Subject: A small order picker for back stores and narrow aisles

Hello,

We rent out warehouse equipment and want a compact electric order picker: a battery truck that lifts one standing person and the goods they pick. Our customers use ladders today, and people fall off them. We would take 600 a year and can pay up to €9,000 each.

The operator must be able to stand at least 2.7 m up, and step on at no more than 400 mm. Plan for a 115 kg operator, 80 kg of picked goods within reach, and 130 kg of heavier goods that stay low. Picked goods travel in standard 600 × 400 mm totes. The operator should be able to set the tote's height over at least 400 mm without moving themselves.

We move the trucks between sites in vans, so each must fit within 1,700 mm long, 850 mm wide and 1,600 mm high, and weigh no more than 850 kg. It has to turn round in a 3 m cross aisle. Floors are indoor, level and light-coloured, and tyres must not mark them.

A shift is up to 150 full lifts and 3 km of driving. A full lift may take 15 seconds. It must recharge from a 230 V socket within 10 hours.

Operators push against the racking, up to 200 N sideways at full height, and the truck must stay on its wheels. The way in must close itself behind the operator from any position. The truck will be assessed to EN ISO 3691-3.

You are a steel fabricator with a small machine shop. Your welders are qualified for steel only, and we won't fund any forming tool above €15,000.

Regards,
Purchasing

**Design reasoning**

I add about 15% to the customer's loads and design for 1,300 N on the floor, 900 N on the tray and 1,500 N on a low deck. Two demands pull against each other: the operator stands at 2.7 m, yet the truck folds into 1,600 mm. A third, the 200 N push at full height, decides the wheels.

**Reaching 2.7 m out of a 1.6 m box**

I choose a telescopic mast of nested channels. With three stages at the full 1,600 mm height, each channel could be about 1,450 mm long. Each stage must keep both its rollers in the one below. The upper roller sits 310 mm above the foot and is 83.5 mm across, so it needs 352 mm of overlap. That leaves about 1,070 mm of stroke, twice over, and a floor at only 2.5 m. So I take four stages: 1,270 mm channels, 890 mm stroke and 355 mm overlap. The floor rises 3 × 890 = 2,670 mm, from 330 to 3,000 mm.

One hydraulic ram lifts the second stage. A pair of leaf chains from the fixed stage, over sheaves on the second, lifts the third; another pair lifts the platform. The ram therefore carries three times the platform's weight. The payload alone gives 3 × 2,200 = 6.6 kN, and with the moving steel I estimate 13.6 kN.

The ram is a plunger with no piston seal, because weight brings the mast down. A 36 mm rod has 1,018 mm², so it needs 133 bar. A 32 mm rod would need 169 bar, above the 160 bar relief valve. At 160 bar the rod pushes 16.3 kN. Taken as a bare 36 mm column over the full 2,160 mm, it buckles at 36.6 kN. It meets its stage through a ball washer, so the mast does the guiding.

The operator stands behind the mast and the tray hangs in front. Their moments, 1,300 N × 0.325 m = 422 N·m and 900 N × 0.419 m = 377 N·m, oppose each other. With both on one side they would add to 800 N·m. Alone, the operator puts 422 / 0.26 = 1.6 kN on the rollers, shared by two sides. Bronze pads in the roller pins take side loads.

The tray has its own bought electro-hydraulic cylinder with 480 mm of stroke.

**Keeping it upright and turning in 3 m**

A single steered wheel in front would be the cheapest layout, but support halfway along is then only about 160 mm either side of the centre. I use two fixed rear wheels, two front castors, and a sprung, steered drive wheel between the castors. Even with a castor swung inward there is 270 mm. At about 750 kg that resists 7.4 kN × 0.27 m = 2.0 kN·m, against 200 N × 4.2 m = 0.84 kN·m from the push.

The drive wheel steers 90° each way, so the truck pivots about the middle of its rear axle. The nose corner sweeps a radius of about 1,330 mm, and a castor still pointing forward after reversing sweeps about 1,360 mm. Two driven rear wheels would turn as tightly but need a second motor and controller, and the price argues for one bought unit.

Ballast goes where it also works as structure. The belly plate is 20 mm steel, 1,115 × 588 mm, about 103 kg. Batteries, pump and controller stand on it, which keeps the floor low enough to step onto.

**Guarding the person**

Side hoops, a waist rail 1.1 m above the mat and two inward-swinging gates enclose the operator. A 50 N gas spring closes each gate with about 1.9 N·m at the stop. I allow 500 N for a body leaning on a gate. At 228 mm from the pivot that is 114 N·m, or 3.0 kN on a stop pin at 38 mm radius. Solenoid bolts lock the gates when the floor is up.

For the assessment I add a switch on each chain that stops the lift if the chain goes slack, a hose-burst valve, a crush pad under the platform, and a safety edge in the 16 mm gap between floor and sill. The contactor's coil runs through the platform's emergency stop, so power drops without the controller's help. For service, a steel prop swings under the third stage.

**Power**

A full lift is 13.6 kN × 0.89 m = 12.1 kJ. At an assumed 50% efficiency that takes 24 kJ, or 11 s from a 2.2 kW pump motor. A shift is 150 × 24 kJ = 3.6 MJ, plus 1.2 MJ for 40 minutes' driving at 0.5 kW. Two 12 V, 105 Ah gel blocks give 7.3 MJ at 80% discharge. The 15 A charger puts back 105 Ah in 7 hours plus a finishing stage.

**Making 600 a year**

The welders decide on steel. Chassis plates, floor and rail are laser-cut, bent where needed, MIG-welded and powder-coated. S235 serves the chassis; S355 goes into the mast, floor, castor arms and gates. Mast channels are sawn from cold-drawn section whose track is true to 0.3 mm, so it needs no milling; bearings graded by size take up the rest. Tracks and threads are masked from paint.

Hoops and gates are bent from 30 × 2 mm tube. Axles, pins and most ram pieces are turned; the rod is ground and hard-chromed. Wheel hubs are sand-cast iron with draft, and both bearing seats are turned in one chucking. Polyurethane rubber tyres are cast on the hubs, in a light colour for the floors.

The deck, side covers and cowl could be injection moulded, but a tool for a deck over 800 mm long would pass the €15,000 limit. I make them vacuum-formed in ABS, which asks for draft, generous radii and no bosses. The deck's well therefore lies on a 6 mm steel lid that takes the load.

Drive unit, power unit, tray cylinder, batteries, chains, bearings, controls and switches are bought.

**Putting it together**

The chassis is welded with the fixed mast stage in it and coated. Wheels, castors and drive follow, then electrics, ram, power unit, batteries, covers and deck. The second and third stages and the platform are lowered in from above, with rollers and anchors already fitted. Shroud, cowl, tray carriage, waist rail and tray finish it.

**Against the brief**

- Size: met, 1,540 × 760 × 1,443 mm over lamps, hatch screws and rail, and at most about 1,550 × 843 mm with the castors swung out, within 1,700 × 850 × 1,600 mm.
- Mass 850 kg: about 750 kg estimated; to be weighed.
- Standing height (2.7 m): met, 3.0 m, less about 7 mm as the chains take the load. Step (400 mm at most): met, 333 mm over the mat's ribs.
- Tote (600 mm): met, 628 mm clear between the tray's lamp cases. Height setting (400 mm): met, 480 mm. Reach: not shown. The tray starts 255 mm beyond the rail's inner edge, so operators must try it at both ends of its travel.
- Turning (3 m): met, about 2.72 m across, castors included.
- Three loads: to be load-tested. The third stage's foot is the weak spot, with an estimated 130 MPa in its 51 × 15 mm necks at the rated load. Stress is higher at the notch behind each channel, where the surface may yield once. Up to 150 lifts a shift could crack it there and drop the operator, so the foot needs thicker plate, sized for fatigue.
- Sideways push: to be tested, once the mast's lean and off-centre loads are added to the sum above.
- Lift time, shift and recharge: to be tested. Many gel blocks of this case size hold nearer 80 Ah; that leaves 5.5 MJ against 4.8, so the supplier must confirm capacity.
- Way in closes itself: missed in part. The spring passes dead centre at 70°, so a gate opened further, up to its 90° stop, stays open. That eases loading but leaves the way in open, so dead centre must lie far enough beyond the 90° stop for the spring to overcome the hinges' friction there. An open gate blocks lifting above about 0.5 m.
- Tyre marks: to be tested. EN ISO 3691-3: to be assessed.
- Price and tool limit: not costed. Both, and our capacity for 600 a year, must be worked out before release. Bought drive, laser-cut plate and vacuum forming serve them.

The side covers are not steps and need a label saying so. A label won't stop someone reaching for a high shelf, so their tops must slope too steeply to stand on.

The model that follows has none of these three changes yet, and all three hold up its release.

design.py (build123d, millimetres) builds the pieces and their assembly, and ends with product, the parts list, where each made piece names the folder of its shop programs. Part 1 of 3:

FILE: design.py
"""Compact electric order picker: 24 V, one steered drive wheel, a four-stage chain mast, a powered tray.

x runs forward from the rear axle. Body panels have that datum as their origin, mast pieces the mast's centre line.
"""
import math

from build123d import *


UP, DOWN, FORE, AFT, LEFT, RIGHT = (0, 0, 1), (0, 0, -1), (1, 0, 0), (-1, 0, 0), (0, 1, 0), (0, -1, 0)
SIDES = (-1, 1)  # right, left
CUT = Mode.SUBTRACT
PITCH = {3: 0.5, 4: 0.7, 5: 0.8, 6: 1, 8: 1.25, 10: 1.5, 12: 1.75}
CLEARANCE = {4: 4.5, 5: 5.5, 6: 6.6, 8: 9, 10: 11, 12: 13.5}

# Chassis
HALF, NOSE, TAIL, CORNER = 375, 1302, -200, 125
CLEAR, CREASE, SILL, SKIN = 65, 118, 300, 5
REAR_SEAM, FRONT_SEAM, REAR_ARCH, FRONT_ARCH = -80, 1160, 133, 212
LIFT_HOLES, LIFT_HOLE = (120, 1104), 28
LIFT_HOLE_Z = 230
PLATE, THICK, HEAVY = 12, 15, 20
BELLY, RAIL_Y = CLEAR + HEAVY, 294  # top of the belly plate, inner face of the side frames
BULKHEADS, FRONT_Z, FRONT_X = (245, 596, 908), 215, 905
STAYS = (200, 600, 1020)
BAY_Z, BAY_T, LID_Z, LID_X, LID_T = 268, 5, 351, 530, 6
BAY_LEG_X, RIB_SLOT_X, REEL_SLOT = BULKHEADS[0] + PLATE / 2, -75, (90, 40)  # the bay cover's leg, and its slots for the floor's ribs and the multicore
TAIL_CORNER, EDGE, PAD_T = (-115, 318), (15, 10), 6  # the tail's bends; width and height of the safety edge; the crush pad
DOOR_WINDOW, DOOR_LAP = (254, 240), (24, 6)  # half width and top of the tail's opening; the door's lap at the sides and top
DRIVE_X, DRIVE_D, DRIVE_PCD = 1105, 200, 284
LAMP_Y, LAMP_Z, LAMP_LEAN, LAMP_SCREWS, BEZEL = 116, 207, 7, 88, 2

# Wheels: diameter, width, tyre thickness, ribs
REAR_WHEEL, FRONT_WHEEL = (250, 60, 14, 0), (180, 50, 8, 5)
REAR_TRACK, FRONT_TRACK, WHEELBASE, TRAIL = 690, 600, 1170, 30
RING_BORE, BEARING_D, RING = 25, 52, 15  # 7205 B
SEAT, JOURNAL = BEARING_D - 0.02, RING_BORE - 0.01  # N7, g6
SHOULDER, BOSS_D, BOSS_L, CLIP_GROOVE = 4, 72, 40, (55, 2.15)  # circlip DIN 472
AXLE_D, AXLE_L, AXLE_THREAD, AXLE_COLLAR, AXLE_SEAT = 32, 26, 25, (40, 4), 13
CROWN_Z, CASTOR_T, CASTOR_GAP = 188, 10, AXLE_SEAT - SHOULDER
HOUSING_Z, HOUSING_PCD = 205, 88

# Mast
MAST, STROKE, TRAY_STROKE = 395, 890, 480
WEB, FLANGE, WALL = 100, 35, 8
BACKS = (45, 85, 125, 165)  # back of each stage's channel
FEET, STAGE_L, FIXED_L = (115, 140, 165), 1270, 1275
ROLLER_Z, ROLLER_D, ROLLER_BORE, ROLLER_W, ROLLER_OFF, SPIGOT = (50, 310), 83.5, 35, 22, 8.5, 20
SIDE_PAD, PAD_POCKET, SIDE_PLAY = (25, 10), 9, 0.2
CHAIN_X, SHEAVE_Y, SHEAVE_R, SHEAVE_DROP, SHEAVE_W = 80, 63, 42, 51, 24
SHEAVE_SEAT, SHEAVE_PLATE, SHEAVE_SHANK, SHEAVE_COLLAR, WELD_GROOVE = 66, 10, 28, (34, 2), 5
EAR, EAR_Y, ANCHOR_Z, ANCHOR_THREAD, ANCHOR_TOP = 92, 88, 1000, (-34, 36), 70
PROP_AT, PROP_Z, PROP, PROP_LIFT = Pos(-65, -62), 900, (70, 30), 420
BRACE, BRACE_STRIP, BRACE_Z = (220, 1120), (6, 30), FEET[0] + 600
HEAD_Z = [z + STAGE_L - HEAVY for z in FEET]
MAST_HALF, MAST_TOP = BACKS[3] + FLANGE, FEET[2] + STAGE_L
SHEET, STRIP = 2, (30, 8)
SHROUD_X, SHROUD_HALF, BACK_X, BACK_SEAM = 497, 187, 273, 1303
SHROUD_SCREWS, BACK_SCREWS, CAP_SCREWS = (575, 925, 1275), (512, 880, 1250), (1316, 1365)

# Lift ram
BORE, BARREL, ROD, GLAND_THREAD = 50, 60, 36, 56
BASE_L, BASE_SPIGOT, COLLAR_L, PILOT, SOCKET, SLEEVE_D, SLEEVE_L = 45, 8, 30, 22, 20, 72, 67
PORT, PORT_Z, PASSAGE, RECESS, BASE_SCREWS = 13.16, 20, 10, (44, 3), 36  # port G1/4
BARREL_END, ROD_SOCKET, BALL_SEAT, ROD_BUFFER, COLLAR_D = 58, 6, 10, 10, BORE - 0.4
ROD_Z = BELLY + BASE_L + BASE_SPIGOT + COLLAR_L
GLAND_Z = ROD_Z + STROKE
BARREL_L = GLAND_Z - BELLY - BASE_L
BLEED_Z, BLEED_FLAT = SOCKET + 4.5, (10, 0.6)

# Platform
FLOOR, FLOOR_T, RIB_Y, MAT_HALF = 324, 8, 176, 210
COVER_X, COVER_Y, COVER_RIM, COVER_Z, COVER_WALL, POST = (-110, 422), 215, FLOOR + 1, 431, 3, 16
TUBE, TUBE_WALL, HOOP_Y, HOOP_LEGS, PLUG = 30, 2, 322, (-5, 390), 4
HOOP_PATH, HOOP_BENDS = [(HOOP_LEGS[0], FLOOR + PLUG), (HOOP_LEGS[0], 565), (145, 840), (HOOP_LEGS[1], 840), (HOOP_LEGS[1], FLOOR + PLUG)], (250, 75, 75)
GATE_X, GATE_Y, GATE_SKEW, GATE_SWING, GATE_PIN, GATE_PIN_L, GATE_TOP = -165, 278, 9, 90, 16, 48, 1414.5
LEVER_Z, LEVER_R, LEVER_LEAD, LOCK_LEAD, SPRING_PIN, SLOT_PLAY = FLOOR + 2, 38, 29, 164, 12, 1.5
GATE_PATH, GATE_BENDS = [(0, LEVER_Z + FLOOR_T), (0, 570), (228, 988), (228, 1275), (136, GATE_TOP), (-30, GATE_TOP)], (300, 400, 150, 60)
SPRING_Z, SPRING_REACH, SPRING_D, SPRING_EYE, E_GROOVE = FLOOR - FLOOR_T - 10, 180, 15, (8, 5), (6, 0.75)  # groove DIN 6799
LOCK_THREAD, LOCK_BOLT, LOCK_THROW = 16, 10, 9
WAIST_X, WAIST_Z, BAND, WAIST_R = -110, (1350, MAST_TOP + WALL), 3, 30
BOX, BEAM, ARM_END, GROMMET = (30, 80, 3), (60, 40, 5), BACK_X, 25
CONSOLE_X, CONSOLE_Y, CONSOLE, WELL, CONSOLE_HOLES = 413, 287, (146, 158, 75), (130, 114), 140
HATCH_X, HATCH_Z, HATCH_SCREWS = 353, 1395, (100, 60)

# Tray
ARM_Y, ARM_ROLLERS, ARM_SCREWS = MAST_HALF + 5 + WALL, (1003, 1205), 52
TRAY_X, TRAY_HALF, TRAY_Z, TRAY_H, TRAY_NOTCH = (523, 1105), 350, 1362, 73, 1043
CROSS, CROSS_WALL, CROSS_X, STRUT_TOP = 40, 4, (542, 814, 1075), 790
TRAY_SIDE_SCREWS, TRAY_SIDE_Z = (771, 801, 969, 999), 1401

# Deck and cowl
DECK_X, DECK_WALL, DECK_RIM, DECK_RIBS, DECK_RIB_PITCH = 455, 4, (412, 442), 10, 56
DECK_Z = LID_Z + LID_T + DECK_WALL
COLLAR_HALF, COLLAR_R, COLLAR_T, COLLAR_TOP = 209, 40, 4, 412
COWL_X, COWL_Z, COWL_WALL, COWL_DRAFT, COWL_SLOT = (447, 588), (400, 605), 3, 3, 58
HOOK_Y, HOOK_Z, HOOK_NOTCH, HOOK_LIP = 165, COWL_Z[0] - 0.1, 6, (3, 8)  # the hooks under the cowl's front corners; width and height of their lips

# Bought electrics: place on the belly plate, then length, width, height
BATTERY, BATTERY_X, BATTERY_PLAY, PUMP_X, PUMP_SCREWS = (260, 168, 212), 758, 3, -90, 82
BATTERY_POCKET = (BATTERY[0] + 2 * BATTERY_PLAY, 2 * (BATTERY[1] + BATTERY_PLAY), 6)
ELECTRICS = {"Controller": ((758, -248), (190, 60, 150)), "Charger": ((130, 150), (190, 120, 70)), "Fuse": ((680, 270), (110, 40, 40)),
             "Control fuses": ((680, 226), (110, 36, 40)), "Alarm": ((130, 255), (70, 50, 40)), "Contactor": ((830, 250), (100, 60, 80)),
             "Tilt sensor": ((130, -250), (80, 50, 30)), "Height encoder": ((300, 202), (76, 40, 50)), "Cable reel": ((130, -110), (190, 90, 85))}
VALVE_Z, INLET_BODY, INLET_HOLES, REEL_D, FLOOR_BOX = 110, (27, 30.5, 22), 36, 150, (80, 50, 24)
CUT_OFF_X, CUT_OFF_Z, CUT_OFF_KNOB, CUT_OFF_HOLES, SWITCH_HOLES, SWITCH_REACH = 830, 235, 40, 62, 24, 39
LEAD_BEND, MULTICORE_BEND, RISER_X, RISER_Y = 4, 5.5, 328, 140  # bend radii, in diameters; where the consoles' multicores pass the floor


def at(x, y, z, way=UP):
    """A place on a face: its z points out of the face."""
    return Location(Plane((x, y, z), x_dir=FORE if way[0] == 0 else LEFT, z_dir=way))


def out(side):
    return (0, side, 0)


def lifted(places, by):
    return [p * Pos(0, 0, by) for p in places]


def circle_of(centre, pcd, count, start=45):
    return [centre * Rot(0, 0, start + 360 * k / count) * Pos(pcd / 2, 0) for k in range(count)]


def square_of(centre, long, high):
    return [centre * Pos(i * long / 2, j * high / 2) for i in SIDES for j in SIDES]


def pair_of(centre, apart):
    return [centre * Pos(i * apart / 2, 0) for i in SIDES]


# Where screws and pins go: each list drills the pieces and places the fasteners
MAST_AT = Pos(MAST, 0)
KINGPINS = [Pos(WHEELBASE + TRAIL, s * FRONT_TRACK / 2, HOUSING_Z) for s in SIDES]
HOUSING_SCREWS = [p for k in KINGPINS for p in circle_of(k * Pos(0, 0, FRONT_Z + THICK - HOUSING_Z), HOUSING_PCD, 4)]
DRIVE_SCREWS = circle_of(at(DRIVE_X, 0, FRONT_Z + THICK), DRIVE_PCD, 4)
BAY_SCREWS = [at(x, s * (RAIL_Y + PLATE / 2), BAY_Z) for s in SIDES for x in (-110, 440)]
LID_SCREWS = [at(x, s * (RAIL_Y + PLATE / 2), LID_Z) for s in SIDES for x in (640, 1090)]
DECK_SCREWS = [at(x, s * 255, DECK_Z) for s in SIDES for x in (560, 1195)]
RAM_SCREWS = [at(MAST, s * BASE_SCREWS / 2, CLEAR, DOWN) for s in SIDES]
PUMP_BOLTS = pair_of(at(PUMP_X, 0, CLEAR, DOWN), PUMP_SCREWS)
BATTERY_BOLTS = [at(BATTERY_X, s * (BATTERY[1] + 17), BELLY) for s in SIDES]
UNIT_SCREWS = [p for (x, y), size in ELECTRICS.values() for p in pair_of(at(x, y, BELLY), size[0] - 16)]
LAMPS = [at(NOSE + BEZEL, s * LAMP_Y, LAMP_Z, FORE) * Rot(0, 0, s * LAMP_LEAN) for s in SIDES]
LAMP_HOLES = [p for lamp in LAMPS for p in pair_of(lamp, LAMP_SCREWS)]
WAIST_SCREWS = square_of(at(MAST, 0, WAIST_Z[1]), 60, 260)
HATCHES = [at(HATCH_X, s * HALF, HATCH_Z, out(s)) for s in SIDES]
HATCH_HOLES = [p for hatch in HATCHES for p in square_of(hatch, *HATCH_SCREWS)]
CONSOLES = [Pos(CONSOLE_X, s * CONSOLE_Y, MAST_TOP) for s in SIDES]
CONSOLE_MOUNTS = pair_of(Rot(0, 0, 90), CONSOLE_HOLES)
CONSOLE_SCREWS = [c * p * Pos(0, 0, WALL) for c in CONSOLES for p in CONSOLE_MOUNTS]
HEAD_GROMMETS = [at(BACK_X + 25, s * MAST_HALF, 1372, out(s)) for s in SIDES]
HOOP_BOLTS = [at(x, s * HOOP_Y, FLOOR - FLOOR_T, DOWN) for s in SIDES for x in HOOP_LEGS]
COVER_SCREWS = [at(x, s * 275, COVER_Z) for s in SIDES for x in (-20, 396)]
PEDALS = [at(70, s * 95, FLOOR) for s in SIDES]
GATES = [Pos(GATE_X, s * GATE_Y) * Rot(0, 0, -s * (90 + GATE_SKEW)) for s in SIDES]
LEVERS = [g * Pos(0, 0, LEVER_Z + FLOOR_T / 2) * Rot(90 + 90 * s, 0, 0) for s, g in zip(SIDES, GATES)]
LEVER_PINS = [g * Rot(0, 0, s * LEVER_LEAD) * Pos(LEVER_R, 0, SPRING_Z) for s, g in zip(SIDES, GATES)]
SPRING_POSTS = [Pos(GATE_X + SPRING_REACH, s * GATE_Y, SPRING_Z) for s in SIDES]
SPRING_L = (LEVER_PINS[0].position - SPRING_POSTS[0].position).length
GATE_SWITCHES = [g * Pos(LEVER_R, 0, FLOOR) for g in GATES]
GATE_LOCKS = [g * Rot(0, 0, s * LOCK_LEAD) * Pos(LEVER_R, 0, FLOOR) for s, g in zip(SIDES, GATES)]
ARM_PINS = [at(MAST, s * ARM_Y, z, out(s)) for s in SIDES for z in ARM_ROLLERS]
TRAY_SCREWS = [at(x, s * (ARM_Y + HEAVY / 2), TRAY_Z) for s in SIDES for x in (600, 1020)]
TRAY_SIDE_HOLES = [at(x, s * TRAY_HALF, TRAY_SIDE_Z, out(s)) for s in SIDES for x in TRAY_SIDE_SCREWS]
NOSE_GROMMETS = [at(NOSE - 32, s * LAMP_Y, FRONT_Z + THICK) for s in SIDES]
TRAY_GROMMETS = [at(CROSS_X[0] + CROSS, s * (ARM_Y - 20), TRAY_Z + SHEET) for s in SIDES]
LEAD_CLIPS, CLIP_HOLE = [at(SHROUD_X - 16, s * SHROUD_HALF, 1337, out(s)) for s in SIDES], 6.5
INLET, EARTH = at(TAIL, 215, 266, AFT), at(10, 262, BELLY)
INLET_SCREWS = pair_of(INLET, INLET_HOLES)
DOOR_SCREWS = [at(TAIL - BAND, s * (DOOR_WINDOW[0] + DOOR_LAP[0] / 2), z, AFT) for s in SIDES for z in (105, 220)]
CUT_OFF_SCREWS = pair_of(at(CUT_OFF_X, RAIL_Y + PLATE, CUT_OFF_Z, LEFT), CUT_OFF_HOLES)
PAD_GLAND = Pos(100, 0, BAY_Z + BAY_T)
REEL_OUT = Pos(*ELECTRICS["Cable reel"][0]) * Pos(REEL_D / 2 - 6, 0)  # where the multicore rises to the floor
FLOOR_BOX_AT = REEL_OUT * at(0, 0, FLOOR - FLOOR_T, DOWN)
FLOOR_BOX_SCREWS = pair_of(FLOOR_BOX_AT, FLOOR_BOX[0] - 16)


def side_screws(x, half, heights):
    return [at(x, s * half, z, out(s)) for s in SIDES for z in heights]


FRONT_STRIP_X, BACK_STRIP_X = MAST + (WEB + STRIP[0]) / 2, MAST - (WEB + STRIP[0]) / 2


def anchors(way, y, z=0):
    """A pair of chain anchors: way is -1 behind the mast, 1 before it."""
    return [Pos(way * CHAIN_X, s * y, z) for s in SIDES]


def chain_switches(x, run, z=0):
    """Beside a pair of chain runs, each with its roller toward its chain."""
    return [Pos(x, s * (run + SWITCH_REACH), z) * Rot(0, 0, 90 - 90 * s) for s in SIDES]


def switch_screws(switches):
    return [p for switch in switches for p in pair_of(switch, SWITCH_HOLES)]


def sill(inset):
    """The corners of the sill behind the deck, so far inside the skins and the tail."""
    (x, y), e = TAIL_CORNER, inset - SKIN / 2
    turn = math.atan2(HALF - SKIN / 2 - y, x - TAIL - SKIN / 2)
    return [(x + e * math.tan(turn / 2), HALF - inset), (TAIL + inset, y - e * math.tan(math.pi / 4 - turn / 2))]


INNER_RUN, OUTER_RUN = SHEAVE_Y - SHEAVE_R, SHEAVE_Y + SHEAVE_R
REAR_SWITCHES, FRONT_SWITCHES = chain_switches(6 - CHAIN_X, INNER_RUN), chain_switches(CHAIN_X + 4, OUTER_RUN)


# Features
def outline(points):
    """A face through (x, y) corners; a third number rounds that corner."""
    if sum(a[0] * b[1] - a[1] * b[0] for a, b in zip(points, points[1:] + points[:1])) < 0:
        points = points[::-1]
    with BuildSketch(mode=Mode.PRIVATE) as face:
        with BuildLine():
            FilletPolyline([p[:2] for p in points], radius=[p[2] if len(p) > 2 else 0 for p in points], close=True)
        make_face()
    return face.sketch


def both_sides(points):
    """The corners of one half, then those of its mirror image about the x axis."""
    return points + [(p[0], -p[1], *p[2:]) for p in reversed(points) if p[1]]


def folded(points, thickness, inside):
    """The section of a bent sheet, from the corners of its middle line and the inside radius."""
    with BuildSketch(mode=Mode.PRIVATE) as section:
        with BuildLine():
            FilletPolyline(points, radius=inside + thickness / 2)
        trace(line_width=thickness)
    return section.sketch


def block(xs, ys, zs, mode=Mode.ADD):
    with Locations([tuple(sum(span) / 2 for span in (xs, ys, zs))]):
        Box(*(abs(b - a) for a, b in (xs, ys, zs)), mode=mode)


def rounds(places, d, z0, z1, mode=Mode.ADD):
    with Locations(lifted(places, (z0 + z1) / 2)):
        Cylinder(d / 2, abs(z1 - z0), mode=mode)


def drill(places, d, depth):
    rounds(places, d, 0, -depth, CUT)


def countersink(places, d, depth):
    """For screws to ISO 10642."""
    with Locations(places):
        CounterSinkHole(CLEARANCE[d] / 2, 1.12 * d, depth, 90)


def tap(places, d, depth, pitch=None):
    """A blind thread, with its drill's run-out and point."""
    pitch = pitch or PITCH[d]
    core, floor = d - pitch, -depth - 3 * pitch
    hole = turned([(0, 0), (d, 0), (d, -depth), (core, -depth), (core, floor), (0, floor - 0.3 * core)])
    with Locations(places):
        add(hole, mode=CUT)


def turned(profile):
    """A solid of revolution about z from (diameter, z) corners."""
    with BuildPart(mode=Mode.PRIVATE) as solid:
        with BuildSketch(Plane.XZ):
            add(outline([(d / 2, *rest) for d, *rest in profile]))
        revolve()
    return solid.part


def ring(bore, outside, length):
    return turned([(bore, 0), (outside, 0), (outside, length), (bore, length)])


def bent_tube(path, radii):
    with BuildPart(mode=Mode.PRIVATE) as tube:
        with BuildLine(Plane.XZ):
            FilletPolyline(path, radius=radii)
        with BuildSketch(Plane((path[0][0], 0, path[0][1]))):
            Circle(TUBE / 2)
            Circle(TUBE / 2 - TUBE_WALL, mode=CUT)
        sweep()
    return tube.part


def box_tube(w, h, wall, length):
    with BuildPart(mode=Mode.PRIVATE) as tube:
        with BuildSketch():
            RectangleRounded(w, h, 2 * wall)
            RectangleRounded(w - 2 * wall, h - 2 * wall, wall, mode=CUT)
        extrude(amount=length / 2, both=True)
    return tube.part


ORIGIN = [Pos()]


# Chassis
def make_belly_plate():  # its weight is the ballast
    with BuildPart() as p:
        block((TAIL + SKIN, BULKHEADS[2] + PLATE), (-RAIL_Y, RAIL_Y), (CLEAR, BELLY))
        countersink(RAM_SCREWS, 8, HEAVY)
        countersink(PUMP_BOLTS, 10, HEAVY)
        drill([*UNIT_SCREWS, EARTH], 6, HEAVY)
        drill(BATTERY_BOLTS, 8, HEAVY)
        drill([MAST_AT * a for a in anchors(1, INNER_RUN, BELLY)], 22, HEAVY)  # room to take up the front chains
    return p.part


def make_side_frame():
    slot = FRONT_Z + THICK + 0.4
    with BuildPart() as p:
        with BuildSketch(Plane.XZ):
            add(outline([(TAIL + SKIN, CLEAR), (1050, CLEAR, 20), (1050, FRONT_Z), (FRONT_X, FRONT_Z), (FRONT_X, slot), (1130, slot), (1130, LID_Z, 10),
                         (LID_X, LID_Z, 10), (LID_X, BAY_Z, 10), (TAIL + SKIN, BAY_Z)]))
            with Locations((0, REAR_WHEEL[0] / 2)):
                Circle(AXLE_D / 2, mode=CUT)
            with Locations((CUT_OFF_X, CUT_OFF_Z)):
                Circle(CUT_OFF_KNOB / 2 + 1, mode=CUT)
        extrude(amount=PLATE / 2, both=True)
        drill(pair_of(at(CUT_OFF_X, PLATE / 2, CUT_OFF_Z, LEFT), CUT_OFF_HOLES), 6.6, PLATE)
        tap([Pos(s.position.X, 0, s.position.Z) for s in BAY_SCREWS[:2] + LID_SCREWS[:2]], 6, 16)
    return p.part


def make_bulkhead():
    with BuildPart() as p:
        with BuildSketch(Plane.YZ):
            add(outline([(-RAIL_Y, BELLY), (RAIL_Y, BELLY), (RAIL_Y, FRONT_Z), (-RAIL_Y, FRONT_Z)]))
            with Locations([(y, BELLY + 45) for y in (-230, 0, 230)]):
                SlotOverall(80, 60, mode=CUT)
        extrude(amount=PLATE)
    return p.part


def make_skin_stay():
    with BuildPart() as p:
        Box(PLATE, HALF - SKIN - RAIL_Y - PLATE, 80)
    return p.part


def make_front_plate():  # carries the castors and the drive
    with BuildPart() as p:
        with BuildSketch(Plane.XY.offset(FRONT_Z)):
            add(outline(both_sides([(FRONT_X, HALF - SKIN), (NOSE - SKIN, HALF - SKIN, CORNER - SKIN)])))
            with Locations([(LIFT_HOLES[1], s * HALF) for s in SIDES]):
                Circle(35, mode=CUT)
            with Locations((DRIVE_X, 0)):
                Circle(126, mode=CUT)
            with Locations([(k.position.X, k.position.Y) for k in KINGPINS]):
                Circle(BOSS_D / 2 + 0.3, mode=CUT)
        extrude(amount=THICK)
        drill(HOUSING_SCREWS, 6.6, THICK)
        drill(DRIVE_SCREWS, 11, THICK)
        drill(NOSE_GROMMETS, GROMMET, THICK)
    return p.part


def make_right_skin():
    y = SKIN / 2 - HALF
    with BuildPart() as p:
        with BuildSketch(Plane.YZ.offset(REAR_SEAM)):
            add(folded([(y, SILL), (y, CREASE), (y + 14, CLEAR + 1)], SKIN, SKIN))
        extrude(amount=FRONT_SEAM - REAR_SEAM)
        with BuildSketch(Plane.XZ):
            SlotCenterToCenter(REAR_WHEEL[0], 2 * REAR_ARCH, rotation=90)
            add(outline([(1074, 0), (NOSE, 0), (NOSE, FRONT_ARCH), (1150, FRONT_ARCH, 60), (1100, 196, 20), (1074, 150, 40)]))
            with Locations([(x, LIFT_HOLE_Z) for x in LIFT_HOLES]):
                Circle(LIFT_HOLE / 2)
        extrude(amount=HALF, mode=CUT)
    return p.part

def make_left_skin():
    with BuildPart() as p:
        add(mirror(make_right_skin(), Plane.XZ, mode=Mode.PRIVATE))
        drill([at(CUT_OFF_X, HALF, CUT_OFF_Z, LEFT)], 2 * CUT_OFF_KNOB, SKIN)  # round the battery disconnect's knob
    return p.part


def make_nose():
    with BuildPart() as p:
        with BuildSketch(Plane.XY.offset(CLEAR)):
            add(folded(both_sides([(FRONT_SEAM, HALF - SKIN / 2), (NOSE - SKIN / 2, HALF - SKIN / 2)]), SKIN, CORNER - SKIN))
        extrude(amount=SILL - CLEAR)
        with BuildSketch(Plane.YZ):
            add(outline([(165, CLEAR), (HALF, CLEAR), (HALF, FRONT_ARCH), (228, FRONT_ARCH, 25)]))
            mirror(about=Plane.YZ)
            with Locations((0, 108)):
                Circle(4)
        extrude(amount=NOSE, mode=CUT)
        drill(LAMP_HOLES, 4, BEZEL + SKIN)
        drill(LAMPS, 10, BEZEL + SKIN)
    return p.part


def make_tail():
    with BuildPart() as p:
        with BuildSketch(Plane.XY.offset(CLEAR)):
            add(folded(both_sides([(REAR_SEAM, HALF - SKIN / 2), *sill(SKIN / 2)]), SKIN, SKIN))
        extrude(amount=SILL - CLEAR)
        for s in SIDES:
            block((TAIL, 0), (s * (RAIL_Y + PLATE + 2), s * HALF), (CLEAR, 232), CUT)
        with BuildSketch(Plane.YZ.offset(TAIL)):  # the power unit passes through
            add(outline([(s * DOOR_WINDOW[0], z, 5) for s, z in ((-1, BELLY), (1, BELLY), (1, DOOR_WINDOW[1]), (-1, DOOR_WINDOW[1]))]))
        extrude(amount=SKIN, mode=CUT)
        drill(DOOR_SCREWS, 6, BAND + SKIN)
        with BuildSketch(Plane(INLET)):
            Rectangle(INLET_BODY[0] + 0.5, INLET_BODY[1] + 0.5)
        extrude(amount=-SKIN, mode=CUT)
        drill(INLET_SCREWS, 3, SKIN)
    return p.part


def make_tail_door():  # opens the pump bay with the platform down
    half, top = (size + lap for size, lap in zip(DOOR_WINDOW, DOOR_LAP))
    with BuildPart() as p:
        with BuildSketch(Plane.YZ.offset(TAIL)):
            add(outline([(-half, CLEAR + 5, 8), (half, CLEAR + 5, 8), (half, top, 8), (-half, top, 8)]))
            with Locations((0, BELLY + VALVE_Z)):  # round the lowering valve's hand release
                Circle(35, mode=CUT)
        extrude(amount=-BAND)
        drill(DOOR_SCREWS, 6.6, BAND)
    return p.part


def make_collar():
    x, y = BULKHEADS[1] - COLLAR_T / 2, COLLAR_HALF - COLLAR_T / 2
    with BuildPart() as p:
        with BuildSketch(Plane.XY.offset(FRONT_Z - 40)):
            add(folded(both_sides([(DECK_X, y), (x, y)]), COLLAR_T, COLLAR_R))
        extrude(amount=COLLAR_TOP - FRONT_Z + 40)
    return p.part


def bay_plan(z):
    """Inside the safety edge, clear of the mast, the laden floor's ribs, and the multicore as it wanders across its drum."""
    side, rear = sill(EDGE[0] + 10)
    with BuildSketch(mode=Mode.PRIVATE) as plan:
        add(outline(both_sides([rear, side, (490, side[1], 10), (490, COLLAR_HALF + 4, 10), (258, COLLAR_HALF + 4), (258, RIB_Y + PLATE + 4),
                                (RIB_SLOT_X, RIB_Y + PLATE + 4, 8), (RIB_SLOT_X, RIB_Y - 4, 8), (BAY_LEG_X - 1.5 * BAY_T, RIB_Y - 4)])))
        with Locations(REEL_OUT):
            SlotOverall(*REEL_SLOT, rotation=90, mode=CUT)
    return Pos(0, 0, z) * plan.sketch


def make_bay_cover():  # bears a person: its middle is folded down to stand on the first bulkhead
    z = BAY_Z + BAY_T / 2
    with BuildPart() as p:
        extrude(bay_plan(BAY_Z), BAY_T)
        with BuildSketch(Plane.XZ):
            add(folded([(BAY_LEG_X - 2 * BAY_T, z), (BAY_LEG_X, z), (BAY_LEG_X, FRONT_Z)], BAY_T, BAY_T))
        extrude(amount=RIB_Y - 4, both=True)
        drill(lifted(BAY_SCREWS, BAY_T), 6.6, BAY_T)
        drill([PAD_GLAND], 14, BAY_T)
    return p.part


def make_lid():  # bears the deck's well all over, between each two ribs
    with BuildPart() as p:
        with BuildSketch(Plane.XY.offset(LID_Z)):
            add(outline(both_sides([(BULKHEADS[1] + 20, COLLAR_HALF + 17, 55), (LID_X, COLLAR_HALF + 17, 10), (LID_X, 322, 10), (1240, 322, 100)])))
        extrude(amount=LID_T)
        countersink(lifted(LID_SCREWS, LID_T), 6, LID_T)
        drill(DECK_SCREWS, 6, DECK_WALL + LID_T)
    return p.part


def make_battery_frame():  # keeps the batteries from sliding
    with BuildPart() as p:
        with BuildSketch():
            RectangleRounded(BATTERY[0] + 24, 2 * BATTERY[1] + 66, 10)
            RectangleRounded(*BATTERY_POCKET, mode=CUT)
        extrude(amount=WALL)
        drill([Pos(0, r.position.Y, WALL) for r in BATTERY_BOLTS], 11, WALL)
    return p.part


def make_battery_liner():  # takes up the batteries' tolerance in the frame
    with BuildPart() as p:
        with BuildSketch():
            RectangleRounded(*BATTERY_POCKET)
            offset(amount=-BATTERY_PLAY, mode=CUT)
        extrude(amount=WALL)
    return p.part


def make_battery_clamp():
    with BuildPart() as p:
        block((-15, 15), (-BATTERY[1] - 33, BATTERY[1] + 33), (0, WALL))
        drill([Pos(0, r.position.Y, WALL) for r in BATTERY_BOLTS], 9, WALL)
    return p.part


def make_bezel():
    """In the lamp's own frame; turned over, it serves the other side."""
    with BuildPart() as p:
        with BuildSketch():
            add(outline([(-62, -31, 3), (54, -31, 3), (72, 12, 8), (136, 24, 1), (136, 31, 1), (-54, 31, 3)]))
            with Locations(pair_of(Pos(), LAMP_SCREWS)):
                Circle(2.25, mode=CUT)
            Circle(5, mode=CUT)
        extrude(amount=BEZEL / 2, both=True)
    return p.part


# Wheels and castors: z runs outward from the wheel's inner face
SEAT_END = SHOULDER + 2 * RING
BEARING_BORE = [(SEAT + 1, BOSS_L), (SEAT, BOSS_L - 0.5), (SEAT, SEAT_END + CLIP_GROOVE[1]), (CLIP_GROOVE[0], SEAT_END + CLIP_GROOVE[1]), (CLIP_GROOVE[0], SEAT_END),
                (SEAT, SEAT_END), (SEAT, SHOULDER), (45, SHOULDER), (45, 0)]
HOUSING = [(BOSS_D, 0.5), (BOSS_D, BOSS_L - 10), (106, BOSS_L - 10), (106, BOSS_L)]
AXLE = [(0, -AXLE_L), (AXLE_D - 0.1, -AXLE_L), (AXLE_D - 0.1, -AXLE_SEAT), (AXLE_COLLAR[0], -AXLE_SEAT), (AXLE_COLLAR[0], AXLE_COLLAR[1] - AXLE_SEAT), (AXLE_D, AXLE_COLLAR[1] - AXLE_SEAT),
        (AXLE_D, 0), (JOURNAL, 0), (JOURNAL, 2 * RING - 1.5), (JOURNAL - 2, 2 * RING - 0.5), (0, 2 * RING - 0.5)]


def hub_blank(wheel, stock=0):
    """The casting, with so much stock on the tyre's seat and the boss's end."""
    d, width, tyre, ribs = wheel
    rim, web = d - 2 * tyre, 10
    with BuildPart(mode=Mode.PRIVATE) as p:
        add(turned([(0, 0), (rim + 3.5 * stock, 0), (rim + 2 * stock, width), (rim - 13, width, 2), (rim - 18, web, 6), (BOSS_D + 6, web, 8), (BOSS_D, BOSS_L + stock), (0, BOSS_L + stock)]))
        if ribs:
            with BuildSketch(Plane.XY.offset(web - 1)):
                with PolarLocations((rim + BOSS_D) / 4 - 5, ribs, 90):
                    Rectangle((rim - BOSS_D) / 2 + 4, 8)
            extrude(amount=24, taper=3)
            fillet([e for e in p.edges().filter_by(GeomType.LINE) if abs(e.center().Z - web) < 0.01], 2.5)
    return p.part


def hub(wheel):
    with BuildPart() as p:
        add(hub_blank(wheel))
        add(turned([(0, 0), (0, BOSS_L), *BEARING_BORE]), mode=CUT)
    return p.part


def tyre(wheel):
    d, width, thick, _ = wheel
    return turned([(d - 2 * thick, 0), (d, 0, 5), (d, width, 5), (d - 2 * thick, width)])


def make_rear_hub():
    return hub(REAR_WHEEL)


def make_front_hub():
    return hub(FRONT_WHEEL)


def make_rear_tyre():
    return tyre(REAR_WHEEL)


def make_front_tyre():
    return tyre(FRONT_WHEEL)


def make_stub_axle():  # also the castor's kingpin; its collar sets it square for welding
    with BuildPart() as p:
        add(turned(AXLE))
        tap([Pos(0, 0, AXLE[-1][1])], 12, AXLE_THREAD)
    return p.part


def make_castor_housing():
    with BuildPart() as p:
        add(turned([(BOSS_D - 1, 0), *HOUSING, *BEARING_BORE]))
        drill(circle_of(Pos(0, 0, BOSS_L), HOUSING_PCD, 4), 6, 10)
    return p.part


def make_castor_arm():
    """About the kingpin; the leg stands on the +y side of the wheel."""
    y, z, hub_z = FRONT_WHEEL[1] / 2 + CASTOR_GAP + CASTOR_T / 2, CROWN_Z + CASTOR_T / 2, FRONT_WHEEL[0] / 2
    with BuildPart() as p:
        with BuildSketch(Plane.YZ):
            add(folded([(-50, z), (y, z), (y, hub_z - 30)], CASTOR_T, 1.5 * CASTOR_T))
        extrude(amount=60, both=True)
        with BuildSketch():
            add(outline([(-60, -50, 49), (50, -50, 49), (50, 60), (-60, 60)]))
        extrude(amount=SILL, mode=Mode.INTERSECT)
        with BuildSketch(Plane.XZ):
            add(outline([(50, 150), (-5, hub_z - 30), (50, hub_z - 30)]))
        extrude(amount=-60, mode=CUT)
        drill([at(0, 0, CROWN_Z + CASTOR_T), at(-TRAIL, y + CASTOR_T / 2, hub_z, LEFT)], AXLE_D, CASTOR_T)
    return p.part


# Mast
ROLLER_SEAT, PIN_END = ROLLER_BORE + 0.02, ROLLER_OFF + ROLLER_W - 1  # m6; the channel's web keeps the roller on
ROLLER_PIN = [(12, -7), (SPIGOT - 1.2, -7), (SPIGOT - 0.2, -6.5), (SPIGOT - 0.2, 0), (44, 0), (44, ROLLER_OFF), (ROLLER_SEAT, ROLLER_OFF), (ROLLER_SEAT, PIN_END - 1), (ROLLER_BORE - 2, PIN_END),
              (SIDE_PAD[0], PIN_END), (SIDE_PAD[0], PIN_END - PAD_POCKET), (12, PIN_END - PAD_POCKET)]
PAD_Z = BACKS[1] - BACKS[0] - WALL - SIDE_PLAY - SIDE_PAD[1]
PAD_SHAPE = [(0, 0), (SIDE_PAD[0] - 0.1, 0), (SIDE_PAD[0] - 0.1, SIDE_PAD[1] - 1), (SIDE_PAD[0] - 2.1, SIDE_PAD[1]), (0, SIDE_PAD[1])]
RACE_END = SHEAVE_COLLAR[1] + SHEAVE_W
SHEAVE_PIN = [(0, -SHEAVE_PLATE), (SHEAVE_SHANK - 0.1, -SHEAVE_PLATE), (SHEAVE_SHANK - 0.1, 0), (SHEAVE_COLLAR[0], 0), SHEAVE_COLLAR, (JOURNAL, SHEAVE_COLLAR[1]),
              (JOURNAL, RACE_END + 3), (JOURNAL - 2, RACE_END + 4), (0, RACE_END + 4)]
SHAFT_GROOVE = (23.9, 1.3)  # circlip DIN 471


def channel(length):
    """Cold-drawn mast section: its inside is the rollers' track, true to 0.3. The R3 root radii are left out"""
    with BuildPart(mode=Mode.PRIVATE) as p:
        with BuildSketch():
            Rectangle(WEB, FLANGE, align=(Align.CENTER, Align.MIN))
            with Locations((0, WALL)):
                Rectangle(WEB - 2 * WALL, FLANGE, align=(Align.CENTER, Align.MIN), mode=CUT)
        extrude(amount=length)
    return p.part


def make_fixed_channel():
    return channel(FIXED_L)


def make_stage_channel():
    with BuildPart() as p:
        add(channel(STAGE_L))
        drill([at(0, 0, z, RIGHT) for z in ROLLER_Z], SPIGOT, WALL)
    return p.part


def make_mast_tie():
    with BuildPart() as p:
        Box(WALL, 2 * BACKS[0], 80)
    return p.part


def make_stage_brace():  # ties the second stage's channels together against side loads
    with BuildPart() as p:
        with BuildSketch(Plane.YZ):
            RectangleRounded(*BRACE, 5)
            with GridLocations(0, 270, 1, 4):
                RectangleRounded(140, 150, 25, mode=CUT)
        extrude(amount=SKIN)
    return p.part


def make_brace_strip():  # holds the brace clear of the fixed stage when the chains lean its stage back
    with BuildPart() as p:
        Box(*BRACE_STRIP, BRACE[1])
    return p.part


def fixed_shelf():
    """A plate between the fixed channels and behind them; the ram stands free in it, with leads along its back."""
    wing = BACKS[0] + FLANGE
    with BuildPart(mode=Mode.PRIVATE) as p:
        with BuildSketch():
            add(outline(both_sides([(-CHAIN_X - 16, wing, 10), (-WEB / 2, wing), (-WEB / 2, BACKS[0]), (WEB / 2, BACKS[0])])))
            Circle(BARREL / 2 + 4, mode=CUT)
            with Locations((-BARREL / 2 - 4, 0)):
                Circle(8, mode=CUT)
        extrude(amount=-THICK)
    return p.part


def make_anchor_plate():  # anchors the first chains
    with BuildPart() as p:
        add(fixed_shelf())
        drill(anchors(-1, INNER_RUN), CLEARANCE[12], THICK)
        tap(switch_screws(REAR_SWITCHES), 4, 10.5)
    return p.part


def make_prop_shelf():
    with BuildPart() as p:
        add(fixed_shelf())
        drill([PROP_AT], 12.2, THICK)
    return p.part


def make_prop():  # swung out under the third foot, it holds the platform 1.5 m up for service; its square corner is its stop
    length, half = PROP[0], PROP[1] / 2
    with BuildPart() as p:
        with BuildSketch():
            add(outline([(-half, -half), (half, -half, half), (half, length, 5), (-half, length, 5)]))
        extrude(amount=THICK)
        drill([Pos(0, 0, THICK)], 12.2, THICK)
    return p.part


def foot(points, holes, window=None):
    with BuildPart(mode=Mode.PRIVATE) as p:
        with BuildSketch():
            add(outline(both_sides(points)))
            if window:
                add(outline(both_sides(window)), mode=CUT)
        extrude(amount=-THICK)
        drill(holes, CLEARANCE[12], THICK)
    return p.part


def make_second_foot():
    return foot([(54, BACKS[1], 4), (-56, BACKS[1]), (-56, BACKS[1] + 41), (CHAIN_X + 17, BACKS[1] + 41, 20)], anchors(1, INNER_RUN))


def make_third_foot():  # a closed frame; each of the first chains pulls on it with 4.4 kN
    return foot([(-128, BACKS[2] + 51, 30), (130, BACKS[2] + 51, 40)], anchors(-1, OUTER_RUN),
                [(-102, EAR_Y, 8), (-54, EAR_Y, 4), (-54, BACKS[2], 4), (96, BACKS[2], 8)])


def make_top_foot():  # also carries the tray cylinder
    with BuildPart() as p:
        add(foot([(-125, MAST_HALF + 5, 20), (52, MAST_HALF + 5), (62, 190), (110, 190), (172, 130, 20)], anchors(1, OUTER_RUN),
                 [(-102, BACKS[3], 8), (65, BACKS[3], 4), (65, EAR_Y, 8), (100, EAR_Y, 4)]))
        drill([Pos(CROSS_X[0] - MAST, 0)], CLEARANCE[10], THICK)
        tap(switch_screws(FRONT_SWITCHES), 4, 10.5)
    return p.part


def head(half, ear):
    """A stage's top tie, between the webs; its ear carries the sheave plate, and stands 3 mm over the chains to keep them on."""
    with BuildPart(mode=Mode.PRIVATE) as p:
        block((-WEB / 2, WEB / 2), (-half, half), (0, HEAVY))
        if ear:
            block((0, ear * EAR), (-BACKS[1], BACKS[1]), (0, HEAVY))
    return p.part


def make_second_head():
    with BuildPart() as p:
        add(head(BACKS[1], -1))
        drill([Pos(0, 0, HEAVY)], 17, HEAVY)
    return p.part


def make_third_head():  # its hole clears the rod's screw
    with BuildPart() as p:
        add(head(BACKS[2], 1))
        drill([Pos(0, 0, HEAVY)], 36, HEAVY)
    return p.part


def make_top_head():
    with BuildPart() as p:
        add(head(BACKS[3], 0))
        drill([Pos(-MAST, 0, HEAVY - WAIST_Z[1]) * s for s in WAIST_SCREWS], 6, HEAVY)
    return p.part


def make_sheave_plate():  # hangs clear of the stages below as they rock on their rollers; the pins are welded from behind, flush in the countersinks
    with BuildPart() as p:
        with BuildSketch():
            add(outline([(-BACKS[1], SHEAVE_DROP), (-BACKS[1], -30, 15), (BACKS[1], -30, 15), (BACKS[1], SHEAVE_DROP)]))
        extrude(amount=-SHEAVE_PLATE)
        with Locations(pair_of(at(0, 0, -SHEAVE_PLATE, DOWN), 2 * SHEAVE_Y)):
            CounterSinkHole(SHEAVE_SHANK / 2, SHEAVE_SHANK / 2 + WELD_GROOVE, SHEAVE_PLATE, 90)
    return p.part


def make_sheave_pin():
    with BuildPart() as p:
        add(turned(SHEAVE_PIN))
        with Locations((0, 0, RACE_END)):
            add(ring(SHAFT_GROOVE[0], JOURNAL, SHAFT_GROOVE[1]), mode=CUT)
    return p.part


def make_roller_pin():  # its thread draws the bearing on, then takes the side pad's set screw or the tray's screw
    return turned(ROLLER_PIN)


def make_side_pad():  # runs greased on the channel's web and takes the side loads
    return turned(PAD_SHAPE)


def strip(heights):
    """Flat bar on a channel's flange, which takes the covers' screws."""
    with BuildPart(mode=Mode.PRIVATE) as p:
        block((-STRIP[0] / 2, STRIP[0] / 2), (-STRIP[1] / 2, STRIP[1] / 2), (heights[0] - 25, heights[-1] + 25))
        drill([at(0, STRIP[1] / 2, z, LEFT) for z in heights], 6, STRIP[1])
    return p.part


def make_front_strip():
    return strip(SHROUD_SCREWS)


def make_back_strip():
    return strip(BACK_SCREWS + CAP_SCREWS)


def mast_cover(edge, face, half, zs, screw_x, heights):
    """A sheet folded to a U, from its edges at the channel to its face."""
    middle = face - math.copysign(SHEET / 2, face - edge)
    with BuildPart(mode=Mode.PRIVATE) as p:
        with BuildSketch(Plane.XY.offset(zs[0])):
            add(folded(both_sides([(edge, half - SHEET / 2), (middle, half - SHEET / 2)]), SHEET, SHEET))
        extrude(amount=zs[1] - zs[0])
        drill(side_screws(screw_x, half, heights), 6.6, SHEET)
    return p.part


def make_shroud():
    with BuildPart() as p:
        add(mast_cover(MAST + WEB / 2 + 1, SHROUD_X, SHROUD_HALF, (COWL_Z[0], WAIST_Z[0] - 2), FRONT_STRIP_X, SHROUD_SCREWS))
        drill(LEAD_CLIPS, CLIP_HOLE, SHEET)
    return p.part


def make_back_cover():
    return mast_cover(MAST - WEB / 2 - 1, BACK_X, MAST_HALF, (FLOOR + 1, BACK_SEAM - 1), BACK_STRIP_X, BACK_SCREWS)


def make_head_cover():
    with BuildPart() as p:
        add(mast_cover(MAST - WEB / 2 - 1, BACK_X, MAST_HALF, (BACK_SEAM + 1, MAST_TOP - BEAM[1] - 2), BACK_STRIP_X, CAP_SCREWS))
        drill(HEAD_GROMMETS, GROMMET, SHEET)
    return p.part


# Lift ram: a plunger with no piston seal; the rated load puts 13.6 kN on it, at 133 bar
RAM_BASE = [(0, 0), (BARREL, 0), (BARREL, BASE_L - 4), (BORE + 2, BASE_L), (BORE - 0.2, BASE_L),
            (BORE - 0.2, BASE_L + BASE_SPIGOT - 1), (BORE - 2.2, BASE_L + BASE_SPIGOT), (0, BASE_L + BASE_SPIGOT)]
SLEEVE_STEP, RELIEF = SOCKET + PILOT, (GLAND_THREAD + 0.5, 4)

RAM_BARREL = [(BORE, 0), (BARREL, 0), (BARREL, BARREL_L - SOCKET - 2), (BARREL_END - 0.05, BARREL_L - SOCKET - 2), (BARREL_END - 0.05, BARREL_L - 1), (BARREL_END - 2.05, BARREL_L), (BORE, BARREL_L)]
RAM_SLEEVE = [(BARREL_END, 0), (SLEEVE_D, 0), (SLEEVE_D, SLEEVE_L), (GLAND_THREAD, SLEEVE_L), (GLAND_THREAD, SLEEVE_STEP),
              (BORE + 3, SLEEVE_STEP), (BORE, SLEEVE_STEP - 4), (BORE, SOCKET), (BARREL_END, SOCKET)]
GLAND_NECK = SLEEVE_L - SOCKET
GLAND = [(ROD + 0.1, 0), (BORE - 2.1, 0), (BORE - 0.1, 2), (BORE - 0.1, PILOT + 2), (GLAND_THREAD - 3, PILOT + 2), (GLAND_THREAD, PILOT + 3.5), (GLAND_THREAD, GLAND_NECK - 4),
         (GLAND_THREAD - 3, GLAND_NECK - 4), (GLAND_THREAD - 3, GLAND_NECK), (70, GLAND_NECK), (70, GLAND_NECK + 12), (ROD + 0.1, GLAND_NECK + 12)]
O_GROOVE, SEAL_GROOVE, WIPER_GROOVE, WIPER_LIP = (45.2, 10, 5.4), (44, 28, 6.2), (44, GLAND_NECK + 5, 4), (41, GLAND_NECK + 9, 3)  # diameter, start, width
ROD_COLLAR = [(0, 0), (COLLAR_D - 2, 0), (COLLAR_D, 1), (COLLAR_D, COLLAR_L - 1), (COLLAR_D - 2, COLLAR_L),
              (ROD + 0.1, COLLAR_L), (ROD + 0.1, COLLAR_L - ROD_SOCKET), (0, COLLAR_L - ROD_SOCKET)]


def make_ram_base():
    with BuildPart() as p:
        add(turned(RAM_BASE))
        tap([Pos(-MAST, 0, -CLEAR) * s for s in RAM_SCREWS], 8, 18)
        drill([at(-BARREL / 2, 0, PORT_Z, AFT)], 20, 2)
        drill([at(-BARREL / 2, 0, PORT_Z, AFT)], PORT, 16)
        add(at(-BARREL / 2, 0, PORT_Z, AFT) * turned([(0, 0), (11.8, 0), (11.8, -32), (0, -35.5)]), mode=CUT)
        drill([Pos(0, 0, RAM_BASE[-1][1])], PASSAGE, RAM_BASE[-1][1] - PORT_Z)
        drill([Pos(0, 0, RAM_BASE[-1][1])], *RECESS)  # lets the oil under the seated collar
    return p.part


def make_ram_barrel():  # honed cylinder tube; its end is turned true to the bore, and centres the sleeve
    return turned(RAM_BARREL)


def make_ram_sleeve():  # seats the gland's O-ring behind a lead-in; air is bled just under the ring
    with BuildPart() as p:
        add(turned(RAM_SLEEVE))
        rounds(ORIGIN, RELIEF[0], SLEEVE_STEP, SLEEVE_STEP + RELIEF[1], CUT)
        drill([at(-SLEEVE_D / 2, 0, BLEED_Z, AFT)], *BLEED_FLAT)
        drill([at(-SLEEVE_D / 2, 0, BLEED_Z, AFT)], 5, 14)
    return p.part


def make_gland():
    with BuildPart() as p:
        add(turned(GLAND))
        with Locations((0, 0, O_GROOVE[1])):
            add(ring(O_GROOVE[0], BORE, O_GROOVE[2]), mode=CUT)
        for d, start, width in (SEAL_GROOVE, WIPER_GROOVE, WIPER_LIP):
            rounds(ORIGIN, d, start, start + width, CUT)
        drill(pair_of(Pos(0, 0, GLAND[-1][1]), 58), 6, 12)  # for a pin spanner
    return p.part


def make_ram_rod():  # ground and hard-chromed; the seals go on over a fitting cone screwed into its top
    length = HEAD_Z[0] - BALL_SEAT - ROD_Z + ROD_SOCKET
    with BuildPart() as p:
        Cylinder(ROD / 2, length, align=(Align.CENTER, Align.CENTER, Align.MIN))
        tap([at(0, 0, 0, DOWN), at(0, 0, length)], 12, 34)
    return p.part


def make_rod_collar():  # centred on the rod by its socket, it guides it and ends its stroke; oil passes through the small holes
    with BuildPart() as p:
        add(turned(ROD_COLLAR))
        countersink([at(0, 0, 0, DOWN)], 12, COLLAR_L)
        drill(circle_of(Pos(0, 0, COLLAR_L), 42, 4), 4, COLLAR_L)
    return p.part


# Platform
EYE_TOP, PIN_TOP = SPRING_EYE[1] / 2 + 0.2, LEVER_Z + FLOOR_T - SPRING_Z
SPRING_PIN_SHAPE = [(0, -6), (SPRING_EYE[0] - 1.1, -6), (SPRING_EYE[0] - 0.1, -5.5), (SPRING_EYE[0] - 0.1, EYE_TOP), (SPRING_PIN, EYE_TOP), (SPRING_PIN, PIN_TOP), (0, PIN_TOP)]
HOOP_PLUG = [(10, 0), (TUBE, 0), (TUBE, PLUG), (TUBE - 2 * TUBE_WALL - 0.4, PLUG), (TUBE - 2 * TUBE_WALL - 0.4, 19), (TUBE - 2 * TUBE_WALL - 2.4, 20), (10, 20)]
FLOOR_BOW = [(-202, 305), (-228, 0), (-202, -305)]


def make_floor():
    notch = [(COVER_X[1] + 3, MAST_HALF + 4), (MAST - WEB / 2, MAST_HALF + 4), (MAST - WEB / 2, BACKS[3]), (MAST - 102, BACKS[3])]
    with BuildPart() as p:
        with BuildSketch(Plane.XY.offset(FLOOR)):
            with BuildLine():
                Polyline(both_sides([FLOOR_BOW[0], (COVER_X[0] - 4, HALF), (COVER_X[1] + 3, HALF), *notch]))
                ThreePointArc(FLOOR_BOW)
            make_face()
            for s, gate, pin in zip(SIDES, GATES, LEVER_PINS):  # the slot's sides clear the pin, and its ends stop the gate
                middle = math.degrees(math.atan2(pin.position.Y - s * GATE_Y, pin.position.X - GATE_X)) + s * GATE_SWING / 2
                half = GATE_SWING / 2 - math.degrees((SLOT_PLAY - 0.1) / LEVER_R)
                SlotArc(Edge.make_circle(LEVER_R, Plane(gate.position), middle - half, middle + half), SPRING_PIN + 2 * SLOT_PLAY, mode=CUT)
        extrude(amount=FLOOR_T, dir=DOWN)
        drill([g * Pos(0, 0, FLOOR) for g in GATES], GATE_PIN + 2, FLOOR_T)
        drill([s * Pos(0, 0, FLOOR - SPRING_Z) for s in SPRING_POSTS], SPRING_PIN + 0.4, FLOOR_T)
        drill(PEDALS + GATE_SWITCHES, 12, FLOOR_T)
        drill(GATE_LOCKS, LOCK_THREAD, FLOOR_T)
        drill(HOOP_BOLTS, 11, FLOOR_T)
        drill(FLOOR_BOX_SCREWS, 6, FLOOR_T)
    return p.part


def make_floor_rib():
    z = FLOOR - FLOOR_T
    with BuildPart() as p:
        with BuildSketch(Plane.XZ):
            add(outline([(-105, z), (-105, z - 20, 10), (MAST - WEB / 2, z - 112), (MAST - WEB / 2, z)]))
        extrude(amount=PLATE / 2, both=True)
    return p.part


def make_mat():
    with BuildPart() as p:
        with BuildSketch(Plane.XY.offset(FLOOR)):
            add(outline(both_sides([(-210, MAT_HALF, 15), (BACK_X - 4, MAT_HALF, 15)])))
        extrude(amount=6)
        with BuildSketch(Plane.XY.offset(FLOOR + 6)):
            with Locations((30, 0)), GridLocations(40, 0, 12, 1):
                SlotOverall(2 * MAT_HALF - 30, 20, rotation=90)
        extrude(amount=3, taper=20)
        drill(lifted(PEDALS, 10), 94, 10)
    return p.part


def make_cover_post():
    with BuildPart() as p:
        rounds(ORIGIN, POST, 0, FLOOR + COVER_WALL - COVER_Z)
        tap(ORIGIN, 6, 16)
    return p.part


def cover_form(t=0):
    """The right side cover as a solid, t inside its skin, with room for trimming below."""
    (x0, x1), z0 = COVER_X, COVER_RIM - 10
    with BuildPart(mode=Mode.PRIVATE) as p:
        with BuildSketch(Plane.YZ.offset(x0)):
            add(outline([(-HALF - 2, z0), (-COVER_Y, z0), (-COVER_Y - 7, COVER_Z), (25 - HALF, COVER_Z)]))
            offset(amount=-t, kind=Kind.INTERSECTION)
        extrude(amount=x1 - x0)
        with BuildSketch(Plane.XZ):
            add(outline([(x0, z0), (x1, z0), (x1 - 7, COVER_Z), (x0 + 30, COVER_Z, 45)]))
            offset(amount=-t, kind=Kind.INTERSECTION)
        extrude(amount=HALF + 2, mode=Mode.INTERSECT)
        fillet([e for e in p.edges() if e.center().Z > FLOOR and (e.length > 400 or e.center().X > 0 or abs((e % 0.5).Y) < 0.9)], 10 - t)
        with BuildSketch(Plane(Pos(0, 0, COVER_Z - 32) * Rot(0, -3.5, 0)).offset(-t)):  # the ridge rises toward the mast
            with Locations((198, -267)):
                RectangleRounded(384 - 1.3 * t, 90 - 1.3 * t, 30 - 0.65 * t)
        ridge = extrude(amount=34, taper=25, mode=Mode.PRIVATE)
        add(ridge.fillet(12 - t, ridge.faces().sort_by(Axis.Z)[-1].edges()))
    return p.part


def shell(form, wall, z):
    """A formed sheet, trimmed at height z."""
    with BuildPart(mode=Mode.PRIVATE) as p:
        add(form())
        add(form(wall), mode=CUT)
        split(bisect_by=Plane.XY.offset(z))
    return p.part


def make_right_cover():
    with BuildPart() as p:
        add(shell(cover_form, COVER_WALL, COVER_RIM))
        drill([at(x, -HOOP_Y, COVER_Z) for x in HOOP_LEGS], TUBE + 3, 6)
        drill(COVER_SCREWS[:2], 8, COVER_WALL)
    return p.part


def make_left_cover():
    return mirror(make_right_cover(), Plane.XZ)


def make_hoop():
    return bent_tube(HOOP_PATH, HOOP_BENDS)


def make_hoop_plug():
    return turned(HOOP_PLUG)


def make_gate():
    with BuildPart() as p:
        add(bent_tube(GATE_PATH, GATE_BENDS))
        drill([Pos(0, 0, GATE_TOP + TUBE / 2)], GATE_PIN + 0.2, TUBE)
    return p.part


def make_gate_lever():  # its lobes cover the gate switch, carry the spring's pin and take the lock's bolt
    switch, pin, lock = (Rot(0, 0, -lead) * Pos(LEVER_R, 0) for lead in (10, LEVER_LEAD, LOCK_LEAD))
    with BuildPart() as p:
        with BuildSketch():
            Circle(21)
            for lobe in (switch, pin, lock):
                SlotCenterPoint(lobe.position / 2, lobe.position, 28)
        extrude(amount=FLOOR_T / 2, both=True)
        for place, d in ((Pos(), GATE_PIN + 0.2), (pin, SPRING_PIN + 0.4), (lock, LOCK_BOLT + 2)):
            rounds([place], d, -FLOOR_T, FLOOR_T, CUT)
    return p.part


GATE_PIN_SHAPE = [(0, 0), (GATE_PIN - 2, 0), (GATE_PIN, 1), (GATE_PIN, GATE_PIN_L - 1), (GATE_PIN - 2, GATE_PIN_L), (0, GATE_PIN_L)]


def make_gate_pin():
    return turned(GATE_PIN_SHAPE)


def make_spring_pin():  # takes the gas spring's eye and its clip
    with BuildPart() as p:
        add(turned(SPRING_PIN_SHAPE))
        with Locations((0, 0, -EYE_TOP - E_GROOVE[1])):
            add(ring(E_GROOVE[0], SPRING_PIN, E_GROOVE[1]), mode=CUT)
    return p.part


def make_waist_band():
    with BuildPart() as p:
        with BuildSketch(Plane.XY.offset(WAIST_Z[0])):
            add(folded(both_sides([(WAIST_X, HALF - BAND / 2), (SHROUD_X - BAND / 2, HALF - BAND / 2)]), BAND, WAIST_R - BAND))
        extrude(amount=WAIST_Z[1] - WAIST_Z[0])
        with BuildSketch(Plane.XZ), Locations((HATCH_X, HATCH_Z)):
            RectangleRounded(80, 44, 8)
        extrude(amount=HALF, both=True, mode=CUT)
        drill(HATCH_HOLES, 5, BAND)
    return p.part
